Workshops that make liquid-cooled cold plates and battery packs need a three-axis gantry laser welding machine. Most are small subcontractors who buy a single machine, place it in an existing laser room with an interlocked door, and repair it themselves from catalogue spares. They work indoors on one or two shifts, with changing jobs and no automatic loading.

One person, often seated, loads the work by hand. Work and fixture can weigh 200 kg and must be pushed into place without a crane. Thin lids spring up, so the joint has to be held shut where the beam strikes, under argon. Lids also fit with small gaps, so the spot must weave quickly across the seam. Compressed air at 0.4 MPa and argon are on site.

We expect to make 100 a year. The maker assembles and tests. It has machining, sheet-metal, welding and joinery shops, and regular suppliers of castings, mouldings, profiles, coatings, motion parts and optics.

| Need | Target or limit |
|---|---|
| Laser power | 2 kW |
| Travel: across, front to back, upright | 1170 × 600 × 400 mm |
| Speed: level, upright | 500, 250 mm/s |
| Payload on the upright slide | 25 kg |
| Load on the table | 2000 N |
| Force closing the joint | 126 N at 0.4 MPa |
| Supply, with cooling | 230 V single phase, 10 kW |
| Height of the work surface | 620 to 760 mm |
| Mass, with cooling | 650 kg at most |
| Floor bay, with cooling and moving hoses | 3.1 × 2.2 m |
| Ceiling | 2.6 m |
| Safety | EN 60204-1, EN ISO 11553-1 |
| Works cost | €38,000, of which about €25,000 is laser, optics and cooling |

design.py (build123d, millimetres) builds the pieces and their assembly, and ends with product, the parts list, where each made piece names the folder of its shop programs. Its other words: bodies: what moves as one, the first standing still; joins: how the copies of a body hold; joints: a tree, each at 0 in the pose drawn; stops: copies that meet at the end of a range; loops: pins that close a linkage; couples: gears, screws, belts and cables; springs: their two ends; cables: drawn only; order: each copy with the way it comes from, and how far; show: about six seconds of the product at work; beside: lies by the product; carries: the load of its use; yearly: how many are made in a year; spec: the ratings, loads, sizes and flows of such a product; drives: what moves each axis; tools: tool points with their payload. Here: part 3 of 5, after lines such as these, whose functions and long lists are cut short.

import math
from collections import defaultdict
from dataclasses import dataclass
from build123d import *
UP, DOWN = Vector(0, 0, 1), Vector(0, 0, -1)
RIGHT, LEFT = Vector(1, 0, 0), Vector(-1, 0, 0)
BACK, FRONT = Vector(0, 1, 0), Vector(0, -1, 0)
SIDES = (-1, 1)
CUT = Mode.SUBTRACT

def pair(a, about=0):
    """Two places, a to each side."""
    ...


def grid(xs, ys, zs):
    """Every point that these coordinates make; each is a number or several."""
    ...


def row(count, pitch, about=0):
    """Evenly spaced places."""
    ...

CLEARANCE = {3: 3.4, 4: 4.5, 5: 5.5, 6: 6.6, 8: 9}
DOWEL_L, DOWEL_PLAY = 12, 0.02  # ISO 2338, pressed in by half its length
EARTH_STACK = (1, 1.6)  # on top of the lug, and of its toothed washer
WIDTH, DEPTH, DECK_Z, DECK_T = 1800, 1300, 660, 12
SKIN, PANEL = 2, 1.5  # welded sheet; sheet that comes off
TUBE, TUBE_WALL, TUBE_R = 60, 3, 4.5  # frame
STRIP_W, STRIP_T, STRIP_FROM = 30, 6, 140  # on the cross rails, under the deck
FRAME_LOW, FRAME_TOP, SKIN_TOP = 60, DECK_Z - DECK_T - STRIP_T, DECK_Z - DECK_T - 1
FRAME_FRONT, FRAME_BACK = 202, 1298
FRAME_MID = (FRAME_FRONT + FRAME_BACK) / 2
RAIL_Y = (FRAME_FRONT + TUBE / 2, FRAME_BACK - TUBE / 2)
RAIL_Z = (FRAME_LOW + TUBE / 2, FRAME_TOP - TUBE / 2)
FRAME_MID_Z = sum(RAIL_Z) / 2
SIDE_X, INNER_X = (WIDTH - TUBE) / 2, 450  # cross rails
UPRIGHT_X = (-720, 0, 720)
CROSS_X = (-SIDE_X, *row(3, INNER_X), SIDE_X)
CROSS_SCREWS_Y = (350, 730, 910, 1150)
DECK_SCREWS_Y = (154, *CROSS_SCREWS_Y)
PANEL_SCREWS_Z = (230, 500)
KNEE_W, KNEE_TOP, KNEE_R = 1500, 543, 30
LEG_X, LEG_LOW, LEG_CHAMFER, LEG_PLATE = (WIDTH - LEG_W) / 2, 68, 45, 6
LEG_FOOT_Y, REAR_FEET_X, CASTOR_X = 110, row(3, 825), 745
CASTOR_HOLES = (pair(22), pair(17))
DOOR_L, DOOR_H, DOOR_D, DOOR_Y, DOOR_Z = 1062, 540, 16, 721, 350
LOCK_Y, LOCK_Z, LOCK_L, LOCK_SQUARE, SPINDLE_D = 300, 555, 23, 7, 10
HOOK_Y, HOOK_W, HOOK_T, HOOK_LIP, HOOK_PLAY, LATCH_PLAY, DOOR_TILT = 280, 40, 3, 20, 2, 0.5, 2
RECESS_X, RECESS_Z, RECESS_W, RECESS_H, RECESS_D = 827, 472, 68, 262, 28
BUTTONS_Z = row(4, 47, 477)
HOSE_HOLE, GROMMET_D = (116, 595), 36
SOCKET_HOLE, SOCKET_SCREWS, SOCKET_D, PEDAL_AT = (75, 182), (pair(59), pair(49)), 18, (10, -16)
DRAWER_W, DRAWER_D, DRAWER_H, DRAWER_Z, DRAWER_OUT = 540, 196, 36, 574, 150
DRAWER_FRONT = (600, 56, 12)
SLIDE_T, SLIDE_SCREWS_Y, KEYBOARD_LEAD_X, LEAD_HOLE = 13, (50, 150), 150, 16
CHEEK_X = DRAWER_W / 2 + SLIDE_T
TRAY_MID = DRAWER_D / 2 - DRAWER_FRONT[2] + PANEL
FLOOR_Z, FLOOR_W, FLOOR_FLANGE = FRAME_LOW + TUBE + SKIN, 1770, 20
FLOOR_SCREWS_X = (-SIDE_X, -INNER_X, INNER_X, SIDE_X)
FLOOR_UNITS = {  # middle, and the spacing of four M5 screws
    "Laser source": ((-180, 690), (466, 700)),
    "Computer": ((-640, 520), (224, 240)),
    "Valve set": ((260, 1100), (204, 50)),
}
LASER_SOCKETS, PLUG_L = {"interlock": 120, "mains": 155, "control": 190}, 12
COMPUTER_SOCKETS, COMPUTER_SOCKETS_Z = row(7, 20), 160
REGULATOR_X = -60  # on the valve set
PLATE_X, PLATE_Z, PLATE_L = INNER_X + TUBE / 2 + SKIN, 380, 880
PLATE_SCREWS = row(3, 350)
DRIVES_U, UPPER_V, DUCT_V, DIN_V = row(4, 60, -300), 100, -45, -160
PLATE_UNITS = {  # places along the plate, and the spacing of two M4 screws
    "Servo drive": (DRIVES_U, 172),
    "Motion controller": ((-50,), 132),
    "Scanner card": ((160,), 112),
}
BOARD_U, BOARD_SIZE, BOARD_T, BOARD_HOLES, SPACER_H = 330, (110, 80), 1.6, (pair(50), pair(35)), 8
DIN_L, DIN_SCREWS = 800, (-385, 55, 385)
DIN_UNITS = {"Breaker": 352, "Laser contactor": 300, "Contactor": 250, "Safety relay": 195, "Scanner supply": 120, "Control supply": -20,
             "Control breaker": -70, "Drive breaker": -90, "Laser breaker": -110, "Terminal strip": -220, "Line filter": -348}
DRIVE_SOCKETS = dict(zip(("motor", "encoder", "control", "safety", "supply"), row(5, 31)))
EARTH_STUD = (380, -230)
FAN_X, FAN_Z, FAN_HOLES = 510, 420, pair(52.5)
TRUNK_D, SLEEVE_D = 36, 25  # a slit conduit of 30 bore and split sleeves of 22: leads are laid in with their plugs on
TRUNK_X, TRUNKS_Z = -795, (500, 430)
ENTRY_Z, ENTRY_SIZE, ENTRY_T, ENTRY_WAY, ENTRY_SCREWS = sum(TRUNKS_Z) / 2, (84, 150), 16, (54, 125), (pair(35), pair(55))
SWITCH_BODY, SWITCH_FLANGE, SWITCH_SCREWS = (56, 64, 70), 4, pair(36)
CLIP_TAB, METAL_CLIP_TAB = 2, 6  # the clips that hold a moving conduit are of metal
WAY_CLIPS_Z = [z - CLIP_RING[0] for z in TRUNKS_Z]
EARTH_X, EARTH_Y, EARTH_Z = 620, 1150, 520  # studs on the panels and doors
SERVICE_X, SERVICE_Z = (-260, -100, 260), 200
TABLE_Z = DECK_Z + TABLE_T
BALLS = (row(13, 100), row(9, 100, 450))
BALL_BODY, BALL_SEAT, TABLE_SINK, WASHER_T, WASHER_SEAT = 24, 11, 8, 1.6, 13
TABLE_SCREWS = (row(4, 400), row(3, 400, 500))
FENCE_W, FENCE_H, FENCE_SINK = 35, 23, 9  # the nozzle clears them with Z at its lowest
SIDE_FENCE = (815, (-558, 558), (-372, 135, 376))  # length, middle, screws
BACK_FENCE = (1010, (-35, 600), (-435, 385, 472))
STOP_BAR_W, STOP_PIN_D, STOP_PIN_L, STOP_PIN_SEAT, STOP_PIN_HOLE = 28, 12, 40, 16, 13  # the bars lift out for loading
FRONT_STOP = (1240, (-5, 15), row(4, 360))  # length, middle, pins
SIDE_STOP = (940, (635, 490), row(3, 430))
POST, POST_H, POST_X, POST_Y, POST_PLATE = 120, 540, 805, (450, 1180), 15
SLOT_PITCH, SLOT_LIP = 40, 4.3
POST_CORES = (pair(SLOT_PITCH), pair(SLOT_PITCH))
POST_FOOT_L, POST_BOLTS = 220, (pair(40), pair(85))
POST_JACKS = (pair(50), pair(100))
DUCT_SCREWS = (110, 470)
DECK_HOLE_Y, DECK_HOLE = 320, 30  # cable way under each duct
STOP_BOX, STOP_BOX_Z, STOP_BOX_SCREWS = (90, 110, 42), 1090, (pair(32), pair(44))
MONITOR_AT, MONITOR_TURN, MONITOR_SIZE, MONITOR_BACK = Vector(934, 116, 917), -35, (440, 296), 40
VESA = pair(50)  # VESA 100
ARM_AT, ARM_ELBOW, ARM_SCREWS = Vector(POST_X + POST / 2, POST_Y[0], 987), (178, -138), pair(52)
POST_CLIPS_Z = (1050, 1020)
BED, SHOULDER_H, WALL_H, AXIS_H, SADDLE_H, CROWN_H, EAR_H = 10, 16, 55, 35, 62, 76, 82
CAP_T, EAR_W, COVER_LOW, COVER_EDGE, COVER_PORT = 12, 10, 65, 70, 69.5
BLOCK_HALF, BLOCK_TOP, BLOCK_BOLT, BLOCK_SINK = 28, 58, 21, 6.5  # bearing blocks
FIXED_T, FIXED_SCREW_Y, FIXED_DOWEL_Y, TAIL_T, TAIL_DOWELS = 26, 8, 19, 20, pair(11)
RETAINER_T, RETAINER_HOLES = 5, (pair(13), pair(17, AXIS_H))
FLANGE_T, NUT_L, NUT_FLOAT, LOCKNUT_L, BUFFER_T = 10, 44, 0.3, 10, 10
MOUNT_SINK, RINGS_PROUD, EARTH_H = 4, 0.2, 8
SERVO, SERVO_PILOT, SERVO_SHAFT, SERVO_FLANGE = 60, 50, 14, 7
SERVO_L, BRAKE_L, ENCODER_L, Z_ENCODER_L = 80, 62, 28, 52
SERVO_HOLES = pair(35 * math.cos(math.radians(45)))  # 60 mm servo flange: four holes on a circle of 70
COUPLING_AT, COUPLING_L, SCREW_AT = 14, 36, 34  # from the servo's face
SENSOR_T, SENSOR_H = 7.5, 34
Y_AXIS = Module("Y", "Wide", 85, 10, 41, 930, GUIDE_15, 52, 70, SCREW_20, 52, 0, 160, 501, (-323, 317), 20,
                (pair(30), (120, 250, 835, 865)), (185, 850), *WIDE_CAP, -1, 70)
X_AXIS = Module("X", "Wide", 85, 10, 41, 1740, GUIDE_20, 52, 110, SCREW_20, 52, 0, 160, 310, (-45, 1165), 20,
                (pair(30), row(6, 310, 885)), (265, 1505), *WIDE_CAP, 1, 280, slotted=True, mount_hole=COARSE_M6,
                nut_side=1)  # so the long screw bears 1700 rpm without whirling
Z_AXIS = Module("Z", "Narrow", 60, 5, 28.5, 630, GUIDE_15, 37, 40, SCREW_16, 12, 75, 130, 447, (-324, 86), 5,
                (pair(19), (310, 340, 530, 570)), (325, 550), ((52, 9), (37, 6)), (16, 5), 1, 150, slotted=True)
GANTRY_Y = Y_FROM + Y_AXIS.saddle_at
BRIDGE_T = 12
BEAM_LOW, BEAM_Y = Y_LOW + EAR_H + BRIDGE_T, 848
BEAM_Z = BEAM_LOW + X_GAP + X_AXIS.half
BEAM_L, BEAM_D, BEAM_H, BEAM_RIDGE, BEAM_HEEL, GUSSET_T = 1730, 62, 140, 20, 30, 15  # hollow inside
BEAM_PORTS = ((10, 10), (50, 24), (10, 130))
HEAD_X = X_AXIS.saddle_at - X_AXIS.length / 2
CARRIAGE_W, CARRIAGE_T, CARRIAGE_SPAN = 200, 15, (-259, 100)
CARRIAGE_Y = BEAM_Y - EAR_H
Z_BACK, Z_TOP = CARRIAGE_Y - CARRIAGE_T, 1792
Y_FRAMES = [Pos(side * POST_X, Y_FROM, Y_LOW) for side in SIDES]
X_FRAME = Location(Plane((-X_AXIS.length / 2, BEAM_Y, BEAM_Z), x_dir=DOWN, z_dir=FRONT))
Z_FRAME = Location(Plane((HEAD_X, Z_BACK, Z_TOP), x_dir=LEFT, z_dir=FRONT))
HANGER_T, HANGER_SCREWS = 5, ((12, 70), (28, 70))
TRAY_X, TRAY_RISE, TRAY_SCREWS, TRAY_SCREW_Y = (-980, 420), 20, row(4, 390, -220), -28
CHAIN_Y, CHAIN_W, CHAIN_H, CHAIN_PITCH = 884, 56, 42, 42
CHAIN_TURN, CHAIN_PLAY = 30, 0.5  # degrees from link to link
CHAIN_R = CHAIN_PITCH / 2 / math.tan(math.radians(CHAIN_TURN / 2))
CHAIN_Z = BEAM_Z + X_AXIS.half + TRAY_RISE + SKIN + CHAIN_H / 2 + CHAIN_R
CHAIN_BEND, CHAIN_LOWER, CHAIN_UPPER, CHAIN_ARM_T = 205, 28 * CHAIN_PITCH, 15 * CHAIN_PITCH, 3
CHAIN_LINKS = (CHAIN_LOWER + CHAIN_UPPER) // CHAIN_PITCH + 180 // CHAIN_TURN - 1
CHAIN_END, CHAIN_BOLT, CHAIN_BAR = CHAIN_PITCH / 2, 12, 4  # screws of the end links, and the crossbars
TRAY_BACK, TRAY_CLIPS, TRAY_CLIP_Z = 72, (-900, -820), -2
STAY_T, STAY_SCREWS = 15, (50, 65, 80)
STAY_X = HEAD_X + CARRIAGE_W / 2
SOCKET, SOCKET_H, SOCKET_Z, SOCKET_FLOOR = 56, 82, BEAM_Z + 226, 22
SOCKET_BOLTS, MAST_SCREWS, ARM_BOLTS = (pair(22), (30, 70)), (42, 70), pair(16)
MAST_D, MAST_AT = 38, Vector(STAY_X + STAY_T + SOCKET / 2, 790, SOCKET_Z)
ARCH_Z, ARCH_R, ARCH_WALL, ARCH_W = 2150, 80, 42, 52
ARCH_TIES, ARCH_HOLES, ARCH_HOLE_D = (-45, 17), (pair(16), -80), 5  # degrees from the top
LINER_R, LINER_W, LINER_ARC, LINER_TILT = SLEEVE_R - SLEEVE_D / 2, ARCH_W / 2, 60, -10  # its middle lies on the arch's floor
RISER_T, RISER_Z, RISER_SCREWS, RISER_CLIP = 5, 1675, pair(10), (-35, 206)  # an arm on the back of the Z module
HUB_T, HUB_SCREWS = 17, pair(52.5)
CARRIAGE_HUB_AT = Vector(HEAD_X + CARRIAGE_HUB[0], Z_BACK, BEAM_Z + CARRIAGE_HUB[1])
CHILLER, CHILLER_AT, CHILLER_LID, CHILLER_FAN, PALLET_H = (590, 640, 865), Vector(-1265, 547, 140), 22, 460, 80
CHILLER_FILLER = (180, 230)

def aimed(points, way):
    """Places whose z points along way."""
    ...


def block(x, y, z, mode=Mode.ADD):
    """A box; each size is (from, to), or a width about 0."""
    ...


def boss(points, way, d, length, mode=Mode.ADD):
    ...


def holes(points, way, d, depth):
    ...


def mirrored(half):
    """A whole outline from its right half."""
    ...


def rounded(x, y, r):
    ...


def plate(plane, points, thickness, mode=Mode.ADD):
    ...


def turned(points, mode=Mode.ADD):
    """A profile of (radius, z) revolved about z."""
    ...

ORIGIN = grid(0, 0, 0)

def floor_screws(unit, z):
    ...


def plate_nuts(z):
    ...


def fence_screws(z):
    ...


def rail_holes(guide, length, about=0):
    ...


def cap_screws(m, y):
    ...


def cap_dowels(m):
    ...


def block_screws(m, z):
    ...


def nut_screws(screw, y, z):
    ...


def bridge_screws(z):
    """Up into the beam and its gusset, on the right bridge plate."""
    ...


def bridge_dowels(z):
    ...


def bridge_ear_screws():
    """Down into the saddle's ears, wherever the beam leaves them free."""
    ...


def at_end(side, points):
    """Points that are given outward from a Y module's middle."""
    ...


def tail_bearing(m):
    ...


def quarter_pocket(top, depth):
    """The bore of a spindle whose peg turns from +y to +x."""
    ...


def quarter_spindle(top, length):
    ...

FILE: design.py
def make_lock_knob():
    """A key frees it; its square turns the tongue."""
    end = 0.2 - LOCK_L - SKIN
    with BuildPart() as knob:
        quarter_spindle(5, LOCK_L + 5)
        turned([(0, 5.1), (12.5, 5.1), (12, 7), (6, 8), (6, 24), (0, 24)])
        plate(Plane.YZ.offset(-2.5), rounded(24, (6, 24), 5), 5)
        block(1.5, 7, (18, 24), CUT)
        block(LOCK_SQUARE, LOCK_SQUARE, (end, -LOCK_L))
        holes(grid(0, 0, end), UP, 5, 10)
    return knob.part


def make_lock_cam():
    """Turned up, it stands behind its keeper and under the top rail: the door can't tilt or lift."""
    with BuildPart() as cam:
        plate(Plane.XY, rounded(18, (-9, FRAME_TOP - TUBE - LOCK_Z - LATCH_PLAY), 8.5), -SKIN)
        block(LOCK_SQUARE + 0.1, LOCK_SQUARE + 0.1, (-SKIN, 0), CUT)
    return cam.part


def make_grommet():
    r = GROMMET_D / 2
    with BuildPart() as grommet:
        turned([(r - 3.5, -SKIN - 2), (r + 0.8, -SKIN - 2), (r + 0.8, -SKIN), (r, -SKIN), (r, 0), (r + 3, 0), (r + 2, 2), (r - 3.5, 2)])
    return grommet.part


def make_mains_gland():
    with BuildPart() as gland:
        turned([(8, -10), (12.5, -10), (12.5, 0), (15, 0), (15, 22), (11, 28), (8, 28)])
    return gland.part


def make_main_switch():
    """Goes in from outside; the panel's face is z = 0."""
    width, height, depth = SWITCH_BODY
    with BuildPart() as switch:
        plate(Plane.XY, rounded(88, 88, 6), SWITCH_FLANGE)
        plate(Plane.XY, rounded(width, height, 4), -depth)
        boss(ORIGIN, UP, 66, 12)
        quarter_pocket(12, 31)
        holes(grid(SWITCH_SCREWS, SWITCH_SCREWS, 0), UP, CLEARANCE[4], SWITCH_FLANGE)
    return switch.part


def make_main_switch_handle():
    with BuildPart() as handle:
        quarter_spindle(12, 30)
        boss(grid(0, 0, 12.1), UP, 54, 6)
        plate(Plane.XY.offset(12.1), rounded(14, 64, 5), 24)
        holes(grid(-7, 22, 27), RIGHT, 8, 14)  # for a padlock
    return handle.part


def make_cable_entry():
    """One half; two close round the conduits, over a window that the plugs pass."""
    width, height = ENTRY_SIZE
    with BuildPart() as half:
        plate(Plane.XZ.offset(-ENTRY_T / 2), [(0, -height / 2), (width / 2, -height / 2, 6), (width / 2, height / 2, 6), (0, height / 2)], ENTRY_T)
        for z, d in zip(TRUNKS_Z, (TRUNK_D, SLEEVE_D)):
            holes(grid(0, -ENTRY_T / 2, z - ENTRY_Z), BACK, d, ENTRY_T)
        holes(grid(ENTRY_SCREWS[0][1], -ENTRY_T / 2, ENTRY_SCREWS[1]), BACK, CLEARANCE[5], ENTRY_T)
    return half.part


def control_body():
    """The bezel and threaded neck of a 22 mm control; the panel's face is z = 0."""
    turned([(0, -32), (9.5, -32), (9.5, -12), (11, -12), (11, 0), (15, 0), (14, 7), (0, 7)])


def make_push_button():
    with BuildPart() as button:
        control_body()
        turned([(0, 7), (11, 7), (11, 10, 1.5), (0, 10)])
    return button.part


def make_key_switch():
    with BuildPart() as switch:
        control_body()
        boss(grid(0, 0, 7), UP, 18, 5)
        block(2, 8, (12, 22))
        boss(grid(-1, 0, 31), RIGHT, 22, 2)
        holes(grid(-1, 0, 36), RIGHT, 5, 2)
        boss(grid(0, -13, 35), UP, 25, 2)
        holes(grid(0, -13, 35), UP, 21, 2)
        boss(grid(-1, -30, 36), RIGHT, 20, 2)
        block(2, (-62, -38), pair(4, 36))
    return switch.part


def make_panel_socket():
    with BuildPart() as socket:
        control_body()
        holes(grid(0, 0, 7), DOWN, 18, 4)
    return socket.part


def make_stop_button():
    with BuildPart() as button:
        turned([(0, 0), (14, 0), (14, 8), (10, 8), (10, 16), (20, 16), (20, 26, 4), (0, 29)])
    return button.part


def stop_box_half(depth):
    with BuildPart() as half:
        plate(Plane.XY, rounded(*STOP_BOX[:2], 8), depth)
        holes(grid(*STOP_BOX_SCREWS, 0), UP, CLEARANCE[4], depth)
    return half.part


def make_slide_outer():
    """A ball-bearing drawer slide; x = 0 lies on the cheek, and the inner member's two pegs run in the slots."""
    with BuildPart() as member:
        block((0, SLIDE_T - 2), (4, 198), 27)
        plate(Plane.XZ.offset(-4), [(6, -10), (SLIDE_T, -6), (SLIDE_T, 6), (6, 10)], -194, CUT)
        block((3, 6), (184 - DRAWER_OUT, 190), (4, 8), CUT)
        block((3, 6), (184 - DRAWER_OUT, 190), (-8, -4), CUT)
        holes(grid(0, SLIDE_SCREWS_Y, 0), RIGHT, 4, 6)
    return member.part


def make_slide_inner():
    with BuildPart() as member:
        plate(Plane.XZ.offset(-4), [(6.1, -9.8), (SLIDE_T, -5.9), (SLIDE_T, 5.9), (6.1, 9.8)], -188)
        for z in pair(6):
            block((3.5, 6.1), (184, 190), pair(1.5, z))
        holes(grid(SLIDE_T, SLIDE_SCREWS_Y, 0), LEFT, 4, 6)
    return member.part


def make_keyboard():
    with BuildPart() as keyboard:
        plate(Plane.XY, rounded(440, 130, 6), 14)
        for x in ((-210, 70), (80, 130), (140, 210)):
            for y in row(5, 22):
                block(x, pair(9, y), (14, 20))
    return keyboard.part


def make_mouse_pad():
    with BuildPart() as pad:
        plate(Plane.XY, rounded(180, 220, 10), 2)
    return pad.part


def make_mouse():
    with BuildPart() as mouse:
        for z, across, along, y in ((0, 30, 54, 0), (12, 32, 57, 0), (26, 26, 45, -5), (36, 10, 18, -12)):
            with BuildSketch(Plane.XY.offset(z)):
                with Locations((0, y)):
                    Ellipse(along, across, rotation=90)
        loft()
        boss(grid(-3, 28, 22), RIGHT, 20, 6)
    return mouse.part


def make_monitor():
    """The screen looks along -y."""
    w, h = MONITOR_SIZE
    with BuildPart() as case:
        plate(Plane.XZ, rounded(w, h, 4), -20)
        plate(Plane.XZ.offset(-20), rounded(w - 50, (-110, 70), 15), 20 - MONITOR_BACK)
        block(w - 20, (0, 3), (18 - h / 2, h / 2 - 10), CUT)
        holes(grid(VESA, MONITOR_BACK, VESA), FRONT, 4, 8)
        boss(grid(w / 2 - 25, 10, -h / 2), DOWN, 12, 12)  # menu stick
    return case.part


def make_screen():
    w, h = MONITOR_SIZE
    with BuildPart() as glass:
        block(w - 20, (1, 3), (18 - h / 2, h / 2 - 10))
    return glass.part

def make_monitor_arm():
    face = Plane(Pos(MONITOR_AT - ARM_AT) * Rot(0, 0, MONITOR_TURN) * Pos(0, MONITOR_BACK) * Rot(-90, 0, 0))
    wrist = face.from_local_coords((0, 0, 24))
    pivots = [Vector(20, 0), Vector(ARM_ELBOW), Vector(wrist.X, wrist.Y)]
    with BuildPart() as arm:
        plate(Plane.YZ, rounded(34, 130, 4), 2)
        for z in pair(22):
            block((2, 32), 26, pair(6, z))
        for a, b, z in zip(pivots, pivots[1:], (-16, -48)):
            with BuildSketch(Plane.XY.offset(z)):
                SlotCenterPoint((a + b) / 2, b, 22)
            extrude(amount=32)
        boss([wrist + DOWN * 20], UP, 20, 45)
        plate(face, rounded(26, 36, 3), 22)
        plate(face, rounded(116, 116, 8), 2)
        holes([face.from_local_coords(p) for p in grid(VESA, VESA, 0)], face.z_dir, CLEARANCE[4], 2)
        holes(grid(0, 0, ARM_SCREWS), RIGHT, CLEARANCE[6], 2)
    return arm.part


def floor_unit(name, height):
    """A case between two mounting flanges."""
    dx, dy = FLOOR_UNITS[name][1]
    block(dx + 16, dy + 40, (0, 2))
    block(dx - 24, dy + 40, (0, height))
    holes(grid(pair(dx / 2), pair(dy / 2), 0), UP, CLEARANCE[5], 2)


def make_laser_source():
    """19 inch, three units high; water and fibre leave at the back."""
    with BuildPart() as laser:
        floor_unit("Laser source", 133)
        boss(grid((-160, -80, 80), 370, SERVICE_Z - FLOOR_Z), BACK, 22, 25)
        boss(grid(LASER_SOCKETS.values(), 370, SERVICE_Z - FLOOR_Z), BACK, 24, PLUG_L)
        for x in pair(190):
            block(pair(5, x), (-400, -370), (25, 110))
            block(pair(5, x), (-390, -370), (35, 100), CUT)
    return laser.part


def make_computer():
    with BuildPart() as computer:
        floor_unit("Computer", 80)
        boss(grid(COMPUTER_SOCKETS, -140, COMPUTER_SOCKETS_Z - FLOOR_Z), FRONT, 14, PLUG_L)
        boss(grid(0, 140, COMPUTER_SOCKETS_Z - FLOOR_Z), BACK, 14, PLUG_L)
        for x in row(12, 16):
            block(pair(4, x), 280, (68, 80), CUT)
    return computer.part


def make_valve_set():
    with BuildPart() as valves:
        floor_unit("Valve set", 100)
        boss(grid(REGULATOR_X, 0, 100), UP, 40, 50)
        for x in (0, 55):
            block(pair(16, x), 40, (100, 140))
    return valves.part


def plate_unit(name, width, depth):
    """A case between two mounting tabs."""
    spacing = PLATE_UNITS[name][1]
    block(width, spacing + 12, (0, 2))
    block(width, spacing - 16, (0, depth))
    holes(grid(0, pair(spacing / 2), 0), UP, CLEARANCE[4], 2)


def make_servo_drive():
    with BuildPart() as drive:
        plate_unit("Servo drive", 42, 140)
        for v in DRIVE_SOCKETS.values():
            block(16, pair(13, v), (140, 150))
        for w in row(6, 10, 40):
            block((13, 21), 156, pair(2.5, w), CUT)
    return drive.part


def card_unit(name, width):
    half = PLATE_UNITS[name][1] / 2
    with BuildPart() as unit:
        plate_unit(name, width, 28)
        for v in pair(half - 18):
            block(width - 20, pair(6, v), (28, 40))
    return unit.part


def make_din_rail():
    """EN 60715, 35 x 7.5"""
    with BuildPart() as rail:
        plate(Plane.YZ.offset(-DIN_L / 2), mirrored([(13.5, 0), (13.5, 6.5), (17.5, 6.5), (17.5, 7.5), (12.5, 7.5), (12.5, 1)]), DIN_L)
        holes(grid(DIN_SCREWS, 0, 0), UP, CLEARANCE[4], 1)
    return rail.part


def din_unit(width, height, depth, poles):
    """A case that clips over the rail's lips, with a row of terminals on each shoulder."""
    with BuildPart() as unit:
        plate(Plane.YZ.offset(-width / 2), mirrored([(height / 2, 4), (height / 2, depth - 18), (22, depth - 18), (22, depth)]), width)
        plate(Plane.YZ.offset(-width / 2), mirrored([(16.9, 4), (16.9, 6.5), (17.5, 6.5), (17.5, 7.5)]), width, CUT)
        holes(grid(row(poles, width / poles), pair(height / 2 - 7), depth - 18), DOWN, 4.5, 4)
    return unit.part


def make_wire_duct():
    with BuildPart() as duct:
        block(DIN_L, 60, (0, 60))
        block(DIN_L, 56, (2, 60), CUT)
        with Locations(*grid(row(19, 40), 0, 40)):
            Box(14, 60, 40, mode=CUT)
        holes(grid(DIN_SCREWS, 0, 0), UP, CLEARANCE[4], 2)
    return duct.part


def make_cabinet_fan():
    with BuildPart() as fan:
        plate(Plane.XY, rounded(120, 120, 6), 38)
        holes(ORIGIN, UP, 114, 38)
        boss(grid(0, 0, 4), UP, 46, 30)
        with Locations((0, 0, 19)), PolarLocations(39, 7):
            Box(38, 26, 2, rotation=(40, 0, 0))
        holes(grid(FAN_HOLES, FAN_HOLES, 0), UP, 4, 10)
    return fan.part


def make_chiller_case():
    w, d, h = CHILLER
    with BuildPart() as case:
        plate(Plane.XY, rounded(w, d, 12), h - CHILLER_LID - 2)
        plate(Plane.XY, rounded(w - 8, d - 8, 8), h - CHILLER_LID)
        plate(Plane.XY.offset(h), rounded(w + 2, d + 2, 12), -CHILLER_LID)
        boss(grid(0, 0, h), UP, CHILLER_FAN - 50, 45)
        holes(grid(0, 0, h), UP, CHILLER_FAN - 56, 45)
        block(pair(3, 122), (-d / 2, 2 - d / 2), (0, h - CHILLER_LID), CUT)
        block((165, 252), (-d / 2 - 5, -d / 2), (618, 722))
        boss(grid(*CHILLER_FILLER, h), UP, 44, 10)
        block(pair(4, CHILLER_FILLER[0]), pair(20, CHILLER_FILLER[1]), (h, h + 20))
        for side in SIDES:
            wall = Plane.YZ.offset(side * w / 2)
            block((side * (w / 2 - 2), side * (w / 2 - 6)), d - 50, (60, h - 60), CUT)
            with BuildSketch(wall):
                with Locations((0, 445)), GridLocations(50, 54, 9, 9):
                    Rectangle(38, 38)
                with Locations(*[(y, h - 88) for y in pair(d / 2 - 58)]):
                    Rectangle(44, 30)
                with Locations(*[(y, h / 2 - 12) for y in pair(d / 2 - 20)]):
                    Rectangle(2, h - 24)
            extrude(amount=-2 * side, mode=CUT)
        boss(grid(row(4, 70), d / 2, 200), BACK, 22, 25)  # water ports
    return case.part


def make_chiller_filter():
    with BuildPart() as gauze:
        block(4, CHILLER[1] - 50, (60, CHILLER[2] - 60))
    return gauze.part


def make_chiller_display():
    with BuildPart() as display:
        plate(Plane.XY, rounded(168, 112, 4), 4)
        block(136, (-22, 42), (3, 4), CUT)
        boss(grid(row(4, 30), -39, 4), UP, 12, 1)
    return display.part


def make_chiller_switch():
    with BuildPart() as knob:
        turned([(0, 0), (40, 0), (38, 14), (0, 14)])
        plate(Plane.XY.offset(14), rounded(16, 72, 6), 18)
    return knob.part


def make_chiller_fan():
    """The fan hangs in its wire guard, which stands on four pairs of legs."""
    r = CHILLER_FAN / 2
    with BuildPart() as fan:
        boss(grid(0, 0, 20), UP, 110, 78)
        for radius, z in [(r, z) for z in row(4, 20, 62)] + [(x, 95) for x in row(7, 24, 145)]:
            turned([(radius - 2, z - 1.5), (radius + 2, z - 1.5), (radius + 2, z + 1.5), (radius - 2, z + 1.5)])
        for angle in (45, 135, 225, 315):
            for offset in (-14, 8):
                plate(Plane.XZ.rotated((0, 0, angle)).offset(offset), [(40, 95), (r, 95, 6), (r, 0), (r + 24, 0), (r + 24, 6), (r + 6, 6), (r + 6, 101, 12), (40, 101)], 6)
        with Locations((0, 0, 55)), PolarLocations(120, 5):
            Box(150, 90, 3, rotation=(25, 0, 0))
    return fan.part


def make_chiller_castor():
    height = CHILLER_AT.Z - PALLET_H
    with BuildPart() as castor:
        block(36, 40, (-height / 2 - 10, 0))
        boss(grid(-12, 0, 25 - height), RIGHT, 50, 24)
    return castor.part


def make_pallet():
    w, d = CHILLER[0] + 50, CHILLER[1] + 160
    with BuildPart() as pallet:
        block(w, d, (PALLET_H - 12, PALLET_H))
        for y in row(3, d / 2 - 95):
            block(w - 140, pair(40, y), (0, PALLET_H - 12))
    return pallet.part


def make_earth_stud():
    with BuildPart() as stud:
        boss(ORIGIN, UP, 5, 16)
    return stud.part


# ---------------------------------------------------------------- where each copy goes, in the order of assembly
PLACES, BODIES, JOINS = defaultdict(list), defaultdict(list, base=[]), []
JOINTS, COUPLES, STOPS, LINKS, EARTHS = [], [], [], [], {}


class Stage:
    """Pieces that are put together in one place: the machine itself, or a group built aside."""

    def __init__(self, name, body="base", frame=Location()):
        self.name, self.body, self.frame, self.steps = name, body, frame, []

    def point(self, at):
        return (self.frame * Pos(at)).position

    def way(self, way):
        return [round(v, 6) for v in self.point(way) - self.frame.position]

    def copy(self, piece, place, body=None):
        PLACES[piece].append(self.frame * (place if isinstance(place, Location) else Pos(place)))
        name = f"{piece}-{len(PLACES[piece])}"
        BODIES[body or self.body].append(name)
        return name

    def step(self, names, way, travel=40, **more):
        self.steps.append({"put": list(names), **({"from": self.way(way), "travel": travel} if way else {}), **more})
        return names

    def put(self, piece, places, way=None, travel=40, body=None, **more):
        return self.step([self.copy(piece, place, body) for place in places], way, travel, **more)

    def one(self, piece, place=Location(), way=None, travel=40, body=None, **more):
        return self.put(piece, [place], way, travel, body, **more)[0]

    def unit(self, parts, way=None, travel=40):
        """The parts of one bought unit: (piece, place) or (piece, place, body)."""
        return self.step([self.copy(*part) for part in parts], way, travel)

    def screws(self, kind, m, length, points, way, body=None, clear=10, **more):
        """In the posts, the modules and all that they carry, screws go in with threadlocker."""
        return self.put(f"{kind} screw M{m}x{length}", aimed(points, way), None if more else way, length + clear, body, **more)

    def clinch(self, sheet, points, way, m=5):
        join("press", self.put(f"Clinch nut M{m}", aimed(points, way), way, 10), sheet)

    def rivet(self, tube, points, way, m=6):
        join("crimp", self.put(f"Rivet nut M{m}", aimed(points, way), way, 20), tube)

    def dowels(self, host, points, way, d=6, body=None):
        """points lie on the face that they are pressed into."""
        piece = "Dowel" if d == 6 else "Small dowel"
        join("press", self.put(piece, aimed([p - way * (DOWEL_L / 2) for p in points], way), way, 60, body), host)

    def clip(self, place, d, m=5, length=16):
        way = Plane(place).z_dir
        self.one("Trunk clip" if d == TRUNK_D else "Conduit clip", place, way)
        self.screws("Button", m, length, [place.position + way * CLIP_TAB], way, clear=50)

    def metal_clip(self, place, d=SLEEVE_D, m=5, length=12):
        way = Plane(place).z_dir
        self.one("Bow clip" if d == TRUNK_D else "Fibre clip", place, way)
        self.screws("Button", m, length, [place.position + way * METAL_CLIP_TAB], way, clear=50)

    def earth(self, name, place, held_by="weld stud"):
        """A ring terminal under a toothed washer; its wire leaves along the place's y. Studs are welded before the coat, and masked."""
        way = Plane(place).z_dir
        if held_by == "weld stud":
            place = place * Pos(0, 0, 0.8)
            join("weld", self.one("Weld stud", place, way, 15), name)
        self.one("Small earth lug" if held_by == "screw" else "Earth lug", place, way, 20)
        self.one("Toothed washer", place * Pos(0, 0, EARTH_STACK[0]), way, 20)
        top = place * Pos(0, 0, EARTH_STACK[1])
        if held_by == "screw":
            self.screws("Button", 5, 10, [top.position], way)
        else:
            self.one("Earth nut", top, way, 20)
        EARTHS[name] = [self.point((place * Pos(0, y, 3.5)).position) for y in (50, 20)]

    def take(self, group, way=None, travel=60, **more):
        self.steps.append({"group": group.name, "steps": group.steps})
        self.step([f"@{group.name}"], way, travel, **more)


def join(kind, copies, others):
    """Each of copies to each of others."""
    copies, others = [[c] if isinstance(c, str) else c for c in (copies, others)]
    JOINS.extend([a, b, kind] for a in copies for b in others)


def facing(at, z_dir, x_dir):
    return Location(Plane(Vector(at), x_dir=x_dir, z_dir=z_dir))


def quarter_turn(name, place, parts):
    """The knob of a bought unit, between that unit's own stops."""
    JOINTS.append({"name": name, "type": "hinge", "on": "base", "moves": name, "at": place.position, "axis": -Plane(place).z_dir, "range": [0, 90], "holds_by": parts})
    STOPS.extend({"joint": name, "at": at, "between": parts} for at in (0, 90))


def weld_cabinet(machine):
    """MIG-welded tubes first, then the sheet, stitched with TIG and ground flush."""
    corners = [machine.put("Corner upright", grid(-SIDE_X, RAIL_Y[0], FRAME_MID_Z))]
    low = machine.put("Bottom rail", grid(0, RAIL_Y[0], RAIL_Z[0]), UP)
    floor_rails = machine.put("Cross rail", grid((-SIDE_X, *row(3, INNER_X)), FRAME_MID, RAIL_Z[0]), UP)
    low += machine.put("Bottom rail", grid(0, RAIL_Y[1], RAIL_Z[0]), BACK)
    corners[0] += machine.put("Corner upright", grid(-SIDE_X, RAIL_Y[1], FRAME_MID_Z), BACK)
    corners.append(machine.put("Corner upright", grid(SIDE_X, RAIL_Y, FRAME_MID_Z), RIGHT))
    floor_rails += machine.put("Cross rail", grid(SIDE_X, FRAME_MID, RAIL_Z[0]), RIGHT, 80)
    uprights = [machine.put("Upright", [Pos(p) * Rot(0, 0, turn) for p in grid(UPRIGHT_X, y, FRAME_MID_Z)], UP) for y, turn in zip(RAIL_Y, (0, 180))]
    top = machine.put("Top rail", grid(0, RAIL_Y, RAIL_Z[1]), UP, 80)
    deck_rails = machine.put("Cross rail", grid((-SIDE_X, -INNER_X, 0, SIDE_X), FRAME_MID, RAIL_Z[1]), UP, 80)
    deck_rails.insert(3, machine.one("Plate rail", Pos(INNER_X, FRAME_MID, RAIL_Z[1]), UP, 80))
    join("weld", floor_rails[1:4], low)
    join("weld", deck_rails[1:4], top)
    for k in (0, -1):
        join("weld", corners[k], [floor_rails[k], deck_rails[k]])
        join("weld", [corners[0][k], corners[1][k], *uprights[k]], [low[k], top[k]])
    for side, k in zip(SIDES, (0, -1)):
        x = side * (WIDTH / 2 + DOOR_D - LOCK_L + LATCH_PLAY + SKIN / 2) - SKIN / 2
        join("weld", machine.put("Door keeper", grid(x, pair(LOCK_Y, DOOR_Y), FRAME_TOP - TUBE), DOWN), deck_rails[k])
        beside = [y - SKIN / 2 for y in pair(HOOK_Y + (HOOK_W + SKIN) / 2 + LATCH_PLAY, DOOR_Y)]
        guides = [facing(p, RIGHT * side, BACK) for p in grid(side * (WIDTH / 2 - TUBE), beside, RAIL_Z[0] + 1)]
        join("weld", machine.put("Door keeper", guides, LEFT * side), floor_rails[k])
    join("weld", machine.put("Weld nut", aimed(grid(0, RAIL_Y[0], FRAME_LOW), DOWN), DOWN, 20), low[0])
    join("weld", machine.put("Weld nut", aimed(grid(REAR_FEET_X, RAIL_Y[1], FRAME_LOW), DOWN), DOWN, 20), low[1])

    front, caps = Stage("front"), []
    fascia = front.one("Fascia")
    join("weld", front.one("Button pan", facing((RECESS_X, SKIN + RECESS_D, RECESS_Z), FRONT, RIGHT), BACK), fascia)
    for k, side in enumerate(SIDES):
        outer = front.one("Socket side" if side > 0 else "Leg side", Pos(side * (WIDTH - SKIN) / 2 - SKIN / 2, 0), BACK, 60)
        sole = front.one("Leg sole", Pos(side * LEG_X, 0, LEG_LOW), BACK, 200)
        cap = front.one("Leg cap", Pos(side * LEG_X, 0, FRAME_TOP), UP)
        inner = front.one("Leg side", Pos(side * (KNEE_W + SKIN) / 2 - SKIN / 2, 0), BACK, 220)
        caps.append(cap)
        join("weld", [outer, inner], [fascia, sole, cap])
        join("weld", [sole, cap], corners[k][0])
        join("weld", inner, [low[0], top[0]])
        join("weld", front.put("Weld nut", aimed(grid(side * LEG_X, LEG_FOOT_Y, LEG_LOW), DOWN), DOWN, 20), sole)
    soffit = front.one("Soffit", Pos(0, 0, KNEE_TOP), BACK, 220)
    join("weld", soffit, [fascia, *uprights[0]])
    join("weld", front.put("Drawer cheek", grid(pair(CHEEK_X + SKIN / 2), 0, DRAWER_Z), BACK, 220), [fascia, soffit, top[0]])
    machine.take(front, FRONT)
    strips = machine.put("Deck strip", grid(CROSS_X, 0, FRAME_TOP + STRIP_T / 2), UP)
    for strip, rail, ahead in zip(strips, deck_rails, (caps[0], *[top[0]] * 3, caps[1])):
        join("weld", strip, [rail, ahead])
    machine.earth(uprights[1][2], facing((UPRIGHT_X[2] - TUBE / 2, RAIL_Y[1], EARTH_Z), LEFT, BACK))

    # Rivet nuts, set after the powder coat
    for y, out, lower, posts in zip(RAIL_Y, (FRONT, BACK), low, uprights):
        machine.rivet(lower, [c + p for c in grid(pair(CASTOR_X), y, FRAME_LOW) for p in grid(*CASTOR_HOLES, 0)], DOWN)
        for x, upright in zip(UPRIGHT_X, posts):
            for way, heights in ((out, PANEL_SCREWS_Z), (-out, WAY_CLIPS_Z)):
                machine.rivet(upright, grid(x, y + way.Y * TUBE / 2, heights), way, 5)
    for x in FLOOR_SCREWS_X:
        machine.rivet(floor_rails[CROSS_X.index(x)], grid(x, CROSS_SCREWS_Y, FRAME_LOW + TUBE), UP)
    machine.rivet(deck_rails[3], grid(PLATE_X - SKIN, [FRAME_MID + u for u in PLATE_SCREWS], RAIL_Z[1]), RIGHT)

    feet = grid(pair(LEG_X), LEG_FOOT_Y, LEG_LOW) + grid(0, RAIL_Y[0], FRAME_LOW) + grid(REAR_FEET_X, RAIL_Y[1], FRAME_LOW)
    castors = grid(pair(CASTOR_X), RAIL_Y, FRAME_LOW)
    machine.put("Castor", castors, DOWN)
    machine.screws("Button", 6, 16, [c + p for c in castors for p in grid(*CASTOR_HOLES, -2)], DOWN)
    machine.put("Foot nut", aimed([p + DOWN * 13 for p in feet], DOWN), DOWN, 15)
    machine.put("Levelling foot", [Pos(p.X, p.Y) for p in feet], DOWN, 70)


PLATE_FRAME = facing((PLATE_X, FRAME_MID, PLATE_Z), RIGHT, BACK)


def fit_controls(machine):
    for y, way, sizes in ((FRAME_FRONT + TUBE, BACK, (SLEEVE_D, SLEEVE_D)), (FRAME_BACK - TUBE, FRONT, (TRUNK_D, SLEEVE_D))):
        for z, d in zip(WAY_CLIPS_Z, sizes):
            for p in grid(UPRIGHT_X, y, z):
                machine.clip(facing(p, way, UP), d)
    floor = Stage("floor")
    floor.clinch(floor.one("Cabinet floor", Pos(0, 0, FLOOR_Z)), [p for unit in FLOOR_UNITS for p in floor_screws(unit, FLOOR_Z - SKIN)], DOWN)
    machine.take(floor, path=[[0, 0, 10], [WIDTH, 0, 0]])
    machine.screws("Button", 6, 16, grid([x for x in FLOOR_SCREWS_X if x != INNER_X], CROSS_SCREWS_Y, FLOOR_Z), UP)
    for unit, (at, _) in FLOOR_UNITS.items():
        machine.one(unit, Pos(*at, FLOOR_Z), path=[[0, 0, 10], [math.copysign(1100, at[0]), 0, 0]])
        machine.screws("Button", 5, 8, floor_screws(unit, FLOOR_Z + 2), UP)

    panel = Stage("electrical plate", frame=PLATE_FRAME)
    sheet = panel.one("Electrical plate")
    join("press", panel.one("Earth stud", Pos(*EARTH_STUD, -SKIN), DOWN), sheet)
    panel.clinch(sheet, plate_nuts(-SKIN), DOWN, 4)
    spacers = [p + Vector(BOARD_U, UPPER_V) for p in grid(*BOARD_HOLES, 0)]
    join("press", panel.put("Board spacer", [p + DOWN * SKIN for p in spacers], DOWN), sheet)
    panel.earth(sheet, Pos(EARTH_STUD), "clinch stud")
    rail = panel.one("DIN rail", Pos(0, DIN_V), UP)
    panel.one("Wire duct", Pos(0, DUCT_V), UP)
    panel.screws("Button", 4, 8, grid(DIN_SCREWS, DIN_V, 1) + grid(DIN_SCREWS, DUCT_V, 2), UP)
    for unit, (places, spacing) in PLATE_UNITS.items():
        panel.put(unit, grid(places, UPPER_V, 0), UP)
        panel.screws("Button", 4, 8, grid(places, pair(spacing / 2, UPPER_V), 2), UP)
    for unit, u in DIN_UNITS.items():
        join("snap", panel.one(unit, Pos(u, DIN_V), UP), rail)
    panel.one("Relay board", Pos(BOARD_U, UPPER_V, SPACER_H), UP)
    panel.screws("Button", 3, 6, [p + UP * (SPACER_H + BOARD_T) for p in spacers], UP)
    machine.take(panel, path=[[60, 0, 0], [0, 0, 600]])
    machine.screws("Button", 6, 20, grid(INNER_X, CROSS_SCREWS_Y, FLOOR_Z + SKIN), UP)
    machine.screws("Button", 6, 16, grid(PLATE_X, [FRAME_MID + u for u in PLATE_SCREWS], RAIL_Z[1]), RIGHT)

    face = SKIN + RECESS_D - PANEL
    for piece, z in zip(("Red button", "Key switch", "Red button", "USB socket"), BUTTONS_Z):
        machine.one(piece, facing((RECESS_X, face, z), FRONT, RIGHT), FRONT, 70)
    machine.put("Control nut", aimed(grid(RECESS_X, face + PANEL, BUTTONS_Z), BACK), BACK, 40)
    pedal = Stage("pedal socket", frame=Pos(WIDTH / 2 - SKIN, *SOCKET_HOLE))
    pedal.clinch(pedal.one("Socket bracket"), grid(-SKIN, *SOCKET_SCREWS), LEFT, 4)
    pedal.put("Pedal socket", aimed(grid(-SOCKET_D, *PEDAL_AT), RIGHT), RIGHT, 60)
    pedal.put("Control nut", aimed(grid(-SOCKET_D - SKIN, *PEDAL_AT), LEFT), LEFT)
    machine.take(pedal, path=[[-80, 0, 0], [0, 0, 40], [0, 400, 0], [300, 0, 0]])
    machine.screws("Button", 4, 8, [p + Vector(WIDTH / 2, *SOCKET_HOLE) for p in grid(0, *SOCKET_SCREWS)], RIGHT)
    join("snap", machine.put("Grommet", aimed(grid(WIDTH / 2, *HOSE_HOLE), RIGHT), RIGHT), "Socket side-1")

    for side in SIDES:
        place = Pos(side * CHEEK_X, 0, DRAWER_Z) * Rot(0, 90 + 90 * side, 0)
        outer, inner = machine.unit([("Slide outer", place), ("Slide inner", place, "drawer")], UP, 120)
        machine.screws("Button", 4, 6, grid(side * (CHEEK_X + SKIN), SLIDE_SCREWS_Y, DRAWER_Z), RIGHT * side)
    STOPS.extend({"joint": "drawer", "at": at, "between": [inner, outer]} for at in (0, DRAWER_OUT))
    drawer = Stage("drawer", "drawer")
    tray = drawer.one("Drawer tray", Pos(0, TRAY_MID, DRAWER_Z - DRAWER_H / 2))
    join("weld", drawer.one("Drawer front", facing((0, -DRAWER_FRONT[2], DRAWER_Z), BACK, RIGHT), FRONT), tray)  # spot welds
    join("press", drawer.put("Cable bush", aimed(grid(KEYBOARD_LEAD_X, TRAY_MID + DRAWER_D / 2, DRAWER_Z), BACK), BACK), tray)
    machine.take(drawer, FRONT, 220)
    for side in SIDES:
        machine.screws("Button", 4, 6, grid(side * (DRAWER_W / 2 - PANEL), SLIDE_SCREWS_Y, DRAWER_Z), LEFT * side, "drawer")
    join("rests", machine.one("Keyboard", Pos(0, 72, DRAWER_Z - DRAWER_H / 2 + PANEL), UP, 120, "drawer"), tray)


def hang_doors(machine):
    """The tongues are set against their keepers through the open top; from then on the doors come off by their locks."""
    for side, label in zip(SIDES, ("left", "right")):
        out, x = RIGHT * side, side * (WIDTH / 2 + DOOR_D)
        door = Stage(f"{label} door")
        leaf = door.one("Side door", facing((x, DOOR_Y, DOOR_Z), -out, FRONT * side))
        hooks = [facing(p, UP, -out) for p in grid(x - side * PANEL, pair(HOOK_Y, DOOR_Y), FRAME_LOW + TUBE)]
        join("weld", door.put("Door hook", hooks, -out), leaf)  # spot welds
        door.earth(leaf, facing((x - side * PANEL, EARTH_Y, EARTH_Z), -out, BACK * side))
        locks = {f"{label} {end} lock": facing((x, y, LOCK_Z), out, BACK * side) for end, y in zip(("front", "rear"), pair(LOCK_Y, DOOR_Y))}
        for name, lock in locks.items():
            quarter_turn(name, lock, door.unit([("Door lock", lock), ("Lock knob", lock, name)], out))
            door.one("Lock nut", lock * Pos(0, 0, -PANEL - 4), -out)
        sill = Vector(side * WIDTH / 2, DOOR_Y, DOOR_Z - DOOR_H / 2)
        machine.take(door, turn={"at": sill, "axis": BACK, "angle": side * DOOR_TILT}, path=[[0, 0, HOOK_LIP + 2], [side * 100, 0, 0]])
        for name, lock in locks.items():
            end = lock.position - out * (LOCK_L + SKIN)
            machine.one("Lock cam", lock * Pos(0, 0, -LOCK_L), -out, 100, name)
            machine.put("Toothed washer", aimed([end], -out), -out, 100, name)
            machine.screws("Button", 5, 8, [end - out * (EARTH_STACK[1] - EARTH_STACK[0])], -out, name, clear=90)


def lay_table(machine):
    deck = machine.one("Deck", Pos(0, 0, DECK_Z), UP)
    join("press", machine.put("Deck bush", grid(pair(POST_X), DECK_HOLE_Y, DECK_Z), UP), deck)
    machine.screws("Sunk", 6, 20, grid(CROSS_X, DECK_SCREWS_Y, DECK_Z), UP)
    table = machine.one("Table plate", Pos(0, 0, TABLE_Z), UP)
    machine.put("Washer", grid(*TABLE_SCREWS, TABLE_Z - TABLE_SINK), UP)
    machine.screws("Cap", 6, 20, grid(*TABLE_SCREWS, TABLE_Z - TABLE_SINK + WASHER_T), UP)
    join("press", machine.put("Ball unit", grid(*BALLS, TABLE_Z), UP), table)
    machine.one("Side fence", Pos(*SIDE_FENCE[1], TABLE_Z) * Rot(0, 0, 90), UP)
    machine.one("Back fence", Pos(*BACK_FENCE[1], TABLE_Z), UP)
    machine.put("Washer", fence_screws(TABLE_Z + FENCE_H - FENCE_SINK), UP)
    machine.screws("Cap", 6, 30, fence_screws(TABLE_Z + FENCE_H - FENCE_SINK + WASHER_T), UP)
    for piece, (_, at, pins), turn in (("Front stop bar", FRONT_STOP, 0), ("Side stop bar", SIDE_STOP, 90)):
        stop = Stage(piece.lower(), frame=Pos(*at, TABLE_Z) * Rot(0, 0, turn))
        bar = stop.one(piece)
        join("press", stop.put("Stop pin", grid(pins, 0, STOP_PIN_SEAT - STOP_PIN_L), DOWN), bar)
        machine.take(stop, UP)
        join("rests", bar, table)


def build_module(m, label, frame, fixed, moving):
    """One linear module without its cover; its screw is a body of its own."""
    s, g, spindle = m.screw, m.guide, f"{label} screw"

    def on_axis(y):
        return facing((0, y, AXIS_H), BACK, RIGHT)

    module = Stage(f"{label} module", fixed, frame)
    body = module.one(f"{m.name} body")
    module.put(f"{m.name} rail", grid(pair(m.rail_x), m.rail_mid, m.rail_seat), UP, 60)
    module.screws("Cap", g.m, 20, grid(pair(m.rail_x), rail_holes(g, m.rail_l, m.rail_mid), m.rail_seat + g.seat), UP)
    for y in sorted({b.Y for b in m.blocks}):
        module.put(f"Guide block {g.rail_w}", grid(pair(m.rail_x), m.saddle_at + y, m.rail_seat), BACK, m.length - m.saddle_at + 100, moving)
    module.dowels(body, grid(pair(BLOCK_BOLT), m.fixed + FIXED_DOWEL_Y, BED), UP)
    module.dowels(body, grid(TAIL_DOWELS, m.tail + TAIL_T / 2, BED), UP, 5)
    module.dowels(body, cap_dowels(m), FRONT, 5)

    drive = Stage(f"{label} drive", fixed, frame)
    nut_y, flange, turn = m.saddle_at + m.nut_side * m.saddle_l / 2, BACK * m.nut_side, Rot(0, 0, 90 + 90 * m.nut_side)
    screw, ball_nut_copy = drive.unit([(f"{m.name} ball screw", on_axis(0), spindle), (f"{m.name} ball nut", Pos(0, nut_y, AXIS_H) * turn, moving)])
    slider = drive.one(f"{m.name} saddle", Pos(0, m.saddle_at) * turn, -flange, m.length, moving)
    drive.screws("Cap", s.m, 20, nut_screws(s, nut_y + m.nut_side * FLANGE_T, AXIS_H), flange, moving)
    buffers = [drive.one(f"{m.size} buffer", on_axis(y), way, 200) for y, way in ((m.stop, FRONT), (m.tail - BUFFER_T, BACK))]
    stop_block = m.has_stop_block and drive.one(f"{m.size} tail block", Pos(0, m.stop) * Rot(0, 0, 180), FRONT, 200)
    housing = drive.one(f"{m.size} fixed block", Pos(0, m.fixed), FRONT, 120)
    join("glue", buffers[0], stop_block or housing)
    for k in (1, 0):
        at = on_axis(m.fixed + k * s.bearing_w)
        drive.unit([(f"{m.size} thrust outer ring", at), (f"{m.size} thrust inner ring", at, spindle)], FRONT, 100)
    drive.one("Bearing retainer", Pos(0, m.fixed), FRONT, 100)
    drive.screws("Sunk", 4, 12, grid(RETAINER_HOLES[0], m.fixed - RETAINER_T, RETAINER_HOLES[1]), FRONT)
    drive.one(f"{m.size} locknut", on_axis(m.fixed), FRONT, 100, spindle)
    clamp = drive.one(f"{m.size} coupling", on_axis(m.motor + COUPLING_AT), FRONT, 40, spindle)
    join("glue", buffers[1], drive.one(f"{m.size} tail block", Pos(0, m.tail), BACK))
    at = on_axis(tail_bearing(m))
    join("press", drive.unit([(f"{m.size} tail outer ring", at), (f"{m.size} tail inner ring", at, spindle)], BACK)[1], screw)
    join("snap", drive.one(f"{m.size} circlip", on_axis(tail_bearing(m) + s.bearing_w), BACK, body=spindle), screw)
    module.take(drive, UP, 80)
    module.screws("Cap", 5, 50, block_screws(m, BLOCK_TOP - BLOCK_SINK), UP)
    module.screws("Cap", g.m, 20, [b + p + BACK * m.saddle_at for b in m.blocks for p in grid(*g.holes, SADDLE_H - m.saddle_sink)], UP, moving)
    module.dowels(slider, [p + BACK * m.saddle_at for p in grid(*m.ear_dowels, EAR_H)], UP, 5, moving)

    module.one(f"{m.size} motor cap", Location(), FRONT, 100)
    module.one(f"{m.size} end cap", Pos(0, m.length + CAP_T), BACK)
    module.screws("Cap", 4, 20, cap_screws(m, -CAP_T), FRONT)
    module.screws("Cap", 4, 20, cap_screws(m, m.length + CAP_T), BACK)
    at, behind = on_axis(m.motor), on_axis(m.motor - SERVO_L)
    if m.housing:
        module.one("Coupling housing", at, FRONT, 100)
        servo = [("Z servo stator", at), ("Z servo rotor", at, spindle), ("Z servo brake", behind), ("Z servo encoder", behind * Pos(0, 0, -BRAKE_L))]
    else:
        servo = [("Servo stator", at), ("Servo rotor", at, spindle), ("Servo encoder", behind)]
    join("clamp", clamp, [screw, module.unit(servo, FRONT, 60)[1]])
    module.screws("Cap", 5, 90 if m.housing else 16, [p + UP * AXIS_H for p in grid(SERVO_HOLES, m.motor - SERVO_FLANGE, SERVO_HOLES)], FRONT)
    out = RIGHT * m.sensor_side
    module.put("Axis sensor", grid(m.sensor_side * (m.half + SENSOR_T / 2), m.sensors, SENSOR_H), out)
    module.screws("Cap", 3, 12, grid(m.sensor_side * (m.half + SENSOR_T), m.sensors, SENSOR_H), out)
    module.earth(body, facing(m.earth, out, UP * m.sensor_side), "screw")

    JOINTS.append({"name": spindle, "type": "hinge", "on": fixed, "moves": spindle, "at": module.point(UP * AXIS_H), "axis": module.way(BACK)})
    COUPLES.append({"follows": spindle, "drive": m.name, "ratio": -360 / s.lead, "between": [screw, ball_nut_copy], "unit": True})
    STOPS.extend({"joint": m.name, "at": at, "between": met} for at, *met in zip(m.travel, (slider, ball_nut_copy)[::m.nut_side], buffers))
    return module


def mount_module(machine, m, label, frame, fixed, moving, supports):
    """Set on two dowels and screwed down through its bed; then the cover goes on."""
    site = Stage(label, fixed, frame)
    for support, y in zip(supports, m.pins):
        site.dowels(support, grid(0, y, 0), UP)
    site.take(build_module(m, label, frame, fixed, moving), UP, 150)
    site.screws("Cap", 6, 16, grid(*m.mounts, BED - MOUNT_SINK), UP)
    site.one(f"{m.name} cover", Location(), UP)
    site.screws("Cap", 3, 20, grid(m.cover_screws, -CAP_T, COVER_PORT), FRONT)
    site.screws("Cap", 3, 20, grid(m.cover_screws, m.length + CAP_T, COVER_PORT), BACK)
    machine.steps += site.steps


POST_CLIP_FRAMES = [facing((-POST_X - SLOT_PITCH, POST_Y[1] + POST / 2, z), BACK, RIGHT * side) for z, side in zip(POST_CLIPS_Z, SIDES)]


def erect_posts(machine):
    """Jack screws bring both Y modules into one plane, and running the gantry from end to end draws them parallel.
    The feet are then bedded in chocking resin, and their bolts tightened."""
    for side, frame, label in zip(SIDES, Y_FRAMES, ("Y left", "Y right")):
        caps = []
        for y, cap in zip(POST_Y, ("Front post cap", "Rear post cap")):
            post = Stage(f"{label} {cap[:-4].lower()}", frame=Pos(side * POST_X, y, DECK_Z))
            post.one("Post", Pos(0, 0, POST_PLATE))
            lip, nuts = POST / 2 - SLOT_LIP, []
            if y == POST_Y[0]:
                nuts += [facing(p, RIGHT * s, BACK) for s in SIDES for p in grid(s * lip, -SLOT_PITCH, DUCT_SCREWS)]
                nuts += [facing((lip, 0, ARM_AT.Z - DECK_Z + z), RIGHT, BACK) for z in ARM_SCREWS if side > 0]
            elif side < 0:
                nuts += [facing((-SLOT_PITCH, lip, z - DECK_Z), BACK, RIGHT) for z in sorted(POST_CLIPS_Z)]
            for place in nuts:
                post.one("Slot nut", place, UP, POST_H)
            post.one("Post foot", Location(), DOWN)
            post.screws("Sunk", 8, 35, grid(*POST_CORES, 0), DOWN)
            caps.append(post.one(cap, Pos(0, 0, POST_PLATE + POST_H), UP))
            post.screws("Sunk", 8, 35, grid(*POST_CORES, POST_H + 2 * POST_PLATE), UP)
            machine.take(post, UP)
            machine.screws("Set", 8, 10, [post.point(p) for p in grid(*POST_JACKS, 10)], UP)
            machine.screws("Cap", 8, 25, [post.point(p) for p in grid(*POST_BOLTS, POST_PLATE)], UP)
        mount_module(machine, Y_AXIS, label, frame, "base", "gantry", caps)
    machine.metal_clip(POST_CLIP_FRAMES[0], TRUNK_D, 6, 16)
    machine.metal_clip(POST_CLIP_FRAMES[1], SLEEVE_D, 6, 16)


def chain_screws(run_length, z):
    return grid(CHAIN_BEND - run_length + CHAIN_END, pair(CHAIN_BOLT, CHAIN_Y), z)


def link_turn(k, x=0):
    """How far link k is turned against the one before it, with the carriage at x."""
    past = k - (CHAIN_LOWER + x / 2) / CHAIN_PITCH
    return CHAIN_TURN if 0 <= past < 180 / CHAIN_TURN else 0

def lay_chain(stage):
    """The links that never leave the tray count with the gantry."""
    place, before = Pos(CHAIN_BEND - CHAIN_LOWER, CHAIN_Y, CHAIN_Z - CHAIN_R), "gantry"
    LINKS.append(("Chain fixed end", place, before))
    for k in range(1, CHAIN_LINKS):
        place, body = place * Pos(CHAIN_PITCH, 0) * Rot(0, -link_turn(k), 0), before
        if k == CHAIN_LINKS - 1:
            body = "carriage"
        elif (k + 1) * CHAIN_PITCH > CHAIN_LOWER + X_AXIS.travel[0] / 2:
            body, sag = f"link {k}", 0 if before == "gantry" else CHAIN_PLAY  # the first can't sink into the tray
            JOINTS.append({"name": body, "type": "hinge", "on": before, "moves": body, "at": place.position, "axis": FRONT,
                           "range": [-sag - link_turn(k), CHAIN_TURN + sag - link_turn(k)], "limp": True})
        LINKS.append(("Chain moving end" if body == "carriage" else "Chain link", place, body))
        before = body
    chain = Stage("energy chain")
    links = [chain.copy(*link) for link in LINKS]
    chain.step(links[::2], None)
    chain.step(links[1::2], None, in_place="opened")  # the cheeks spring open over the pins
    stage.take(chain, BACK, 100)
    for run_length, z, body in zip((CHAIN_LOWER, CHAIN_UPPER), pair(CHAIN_R, CHAIN_Z), ("gantry", "carriage")):
        stage.screws("Button", 5, 10, chain_screws(run_length, z - CHAIN_H / 2 + CHAIN_BAR), UP, body)


RISER_AT = Vector(HEAD_X, Z_BACK, RISER_Z)
RISER_CLIP_FRAME = facing(RISER_AT + Vector(RISER_CLIP), LEFT, BACK)
MAST_FRAME = Pos(MAST_AT.X, MAST_AT.Y, 0)
LINER_FRAME = Pos(0, LINER_W / 2, ARCH_Z) * Rot(0, LINER_TILT, 0) * Pos(0, 0, ARCH_R + 2 * SKIN - LINER_R) * Rot(0, -LINER_ARC / 2, 0)


def fit_gantry(machine):
    gantry, bridge = Stage("gantry", "gantry"), Stage("bridge", "gantry")
    root, underside, end = Vector(0, BEAM_Y, BEAM_LOW), Vector(0, GANTRY_Y, BEAM_LOW - BRIDGE_T), BEAM_L / 2 + GUSSET_T
    beam = bridge.one("Cross beam", Pos(root))
    for side, piece in zip(SIDES, ("Left bridge plate", "Bridge plate")):
        bridge.dowels(beam, [underside + p for p in at_end(side, bridge_dowels(BRIDGE_T))], DOWN)
        bridge.one("Beam gusset", Pos(root + RIGHT * (side * (end - GUSSET_T / 2))), RIGHT * side)
        bridge.screws("Cap", 6, 30, [root + Vector(side * end, *port) for port in BEAM_PORTS], RIGHT * side)
        bridge.one(piece, Pos(underside + RIGHT * (side * POST_X)), DOWN)
        bridge.screws("Cap", 6, 20, [underside + p for p in at_end(side, bridge_screws(BLOCK_SINK))], DOWN)
    gantry.take(bridge, UP)
    gantry.screws("Sunk", 5, 20, [underside + p for side in SIDES for p in at_end(side, bridge_ear_screws())], UP)
    gantry.one("Cable hanger", Pos(root + RIGHT * end), path=[[0, 100, 0]])
    gantry.screws("Button", 5, 16, [root + Vector(end + HANGER_T, *at) for at in HANGER_SCREWS], RIGHT)
    mount_module(gantry, X_AXIS, "X", X_FRAME, "gantry", "carriage", (beam, beam))
    top = BEAM_Z + X_AXIS.half
    clips = grid(TRAY_CLIPS, BEAM_Y + TRAY_BACK + SKIN, top + TRAY_CLIP_Z)
    tray = Stage("chain tray", "gantry")
    sheet = tray.one("Chain tray", Pos(sum(TRAY_X) / 2, BEAM_Y, top))
    tray.clinch(sheet, chain_screws(CHAIN_LOWER, top + TRAY_RISE), DOWN)
    tray.clinch(sheet, [p + FRONT * SKIN for p in clips], FRONT)
    gantry.take(tray, UP)
    gantry.screws("Button", 5, 10, grid(TRAY_SCREWS, BEAM_Y + TRAY_SCREW_Y, top + SKIN), UP)
    for p in clips:
        gantry.metal_clip(facing(p, BACK, DOWN), TRUNK_D)

    carriage = Stage("carriage", "carriage")
    middle = Vector(HEAD_X, CARRIAGE_Y, BEAM_Z)
    carrier = carriage.one("Carriage plate", Pos(middle), FRONT)
    carriage.screws("Sunk", 5, 25, [middle + p for p in grid(X_AXIS.ear_screws[1], -CARRIAGE_T, X_AXIS.ear_screws[0])], FRONT)
    mount_module(carriage, Z_AXIS, "Z", Z_FRAME, "carriage", "head", (carrier, carrier))
    carriage.one("Riser arm", Pos(RISER_AT), BACK)
    carriage.screws("Button", 5, 16, [RISER_AT + p for p in grid(RISER_SCREWS, RISER_T, 0)], BACK)
    carriage.metal_clip(RISER_CLIP_FRAME)
    carriage.one("Sensor hub", facing(CARRIAGE_HUB_AT, FRONT, RIGHT), FRONT)
    carriage.screws("Cap", 4, 25, [CARRIAGE_HUB_AT + p for p in grid(0, -HUB_T, HUB_SCREWS)], FRONT)

    stand = Stage("mast stand", "carriage")
    stand.clinch(stand.one("Chain arm", Pos(MAST_AT)), chain_screws(CHAIN_UPPER, CHAIN_Z + CHAIN_R - CHAIN_H / 2 - CHAIN_ARM_T), DOWN)
    stand.one("Mast socket", Pos(MAST_AT), UP)
    stand.screws("Button", 5, 12, [MAST_AT + p for p in grid(ARM_BOLTS, 0, -CHAIN_ARM_T)], DOWN)
    stand.one("Mast stay", Pos(STAY_X, CARRIAGE_Y, BEAM_Z), LEFT)
    stand.screws("Cap", 5, 25, [MAST_AT + p for p in grid(-SOCKET / 2 - STAY_T, *SOCKET_BOLTS)], LEFT)
    carriage.take(stand, RIGHT)
    carriage.screws("Cap", 6, 25, [middle + p for p in grid(CARRIAGE_W / 2 + STAY_T, -CARRIAGE_T / 2, STAY_SCREWS)], RIGHT)
    lay_chain(carriage)
    mast = Stage("mast", "carriage", MAST_FRAME)
    tube = mast.one("Mast", Pos(0, 0, SOCKET_Z + SOCKET_FLOOR))
    arch = mast.one("Arch floor", Pos(0, 0, ARCH_Z), UP, 100)
    front, rear = mast.put("Arch side", grid(0, pair((ARCH_W + SKIN) / 2), ARCH_Z), UP, 130)
    join("weld", arch, [tube, front, rear])
    join("weld", mast.one("Arch liner", LINER_FRAME, UP, 100), rear)  # TIG stitches along its edge, dressed smooth
    carriage.take(mast, UP, 80)
    ties = [Pos(MAST_AT.X, MAST_AT.Y, ARCH_Z) * Rot(0, angle, 0) for angle in ARCH_TIES]
    join("tie", carriage.put("Arch tie", ties, in_place="tied"), arch)
    carriage.screws("Set", 8, 10, [MAST_AT + p for p in grid(0, MAST_D / 2 + 10, MAST_SCREWS)], BACK)
    machine.steps += gantry.steps + carriage.steps
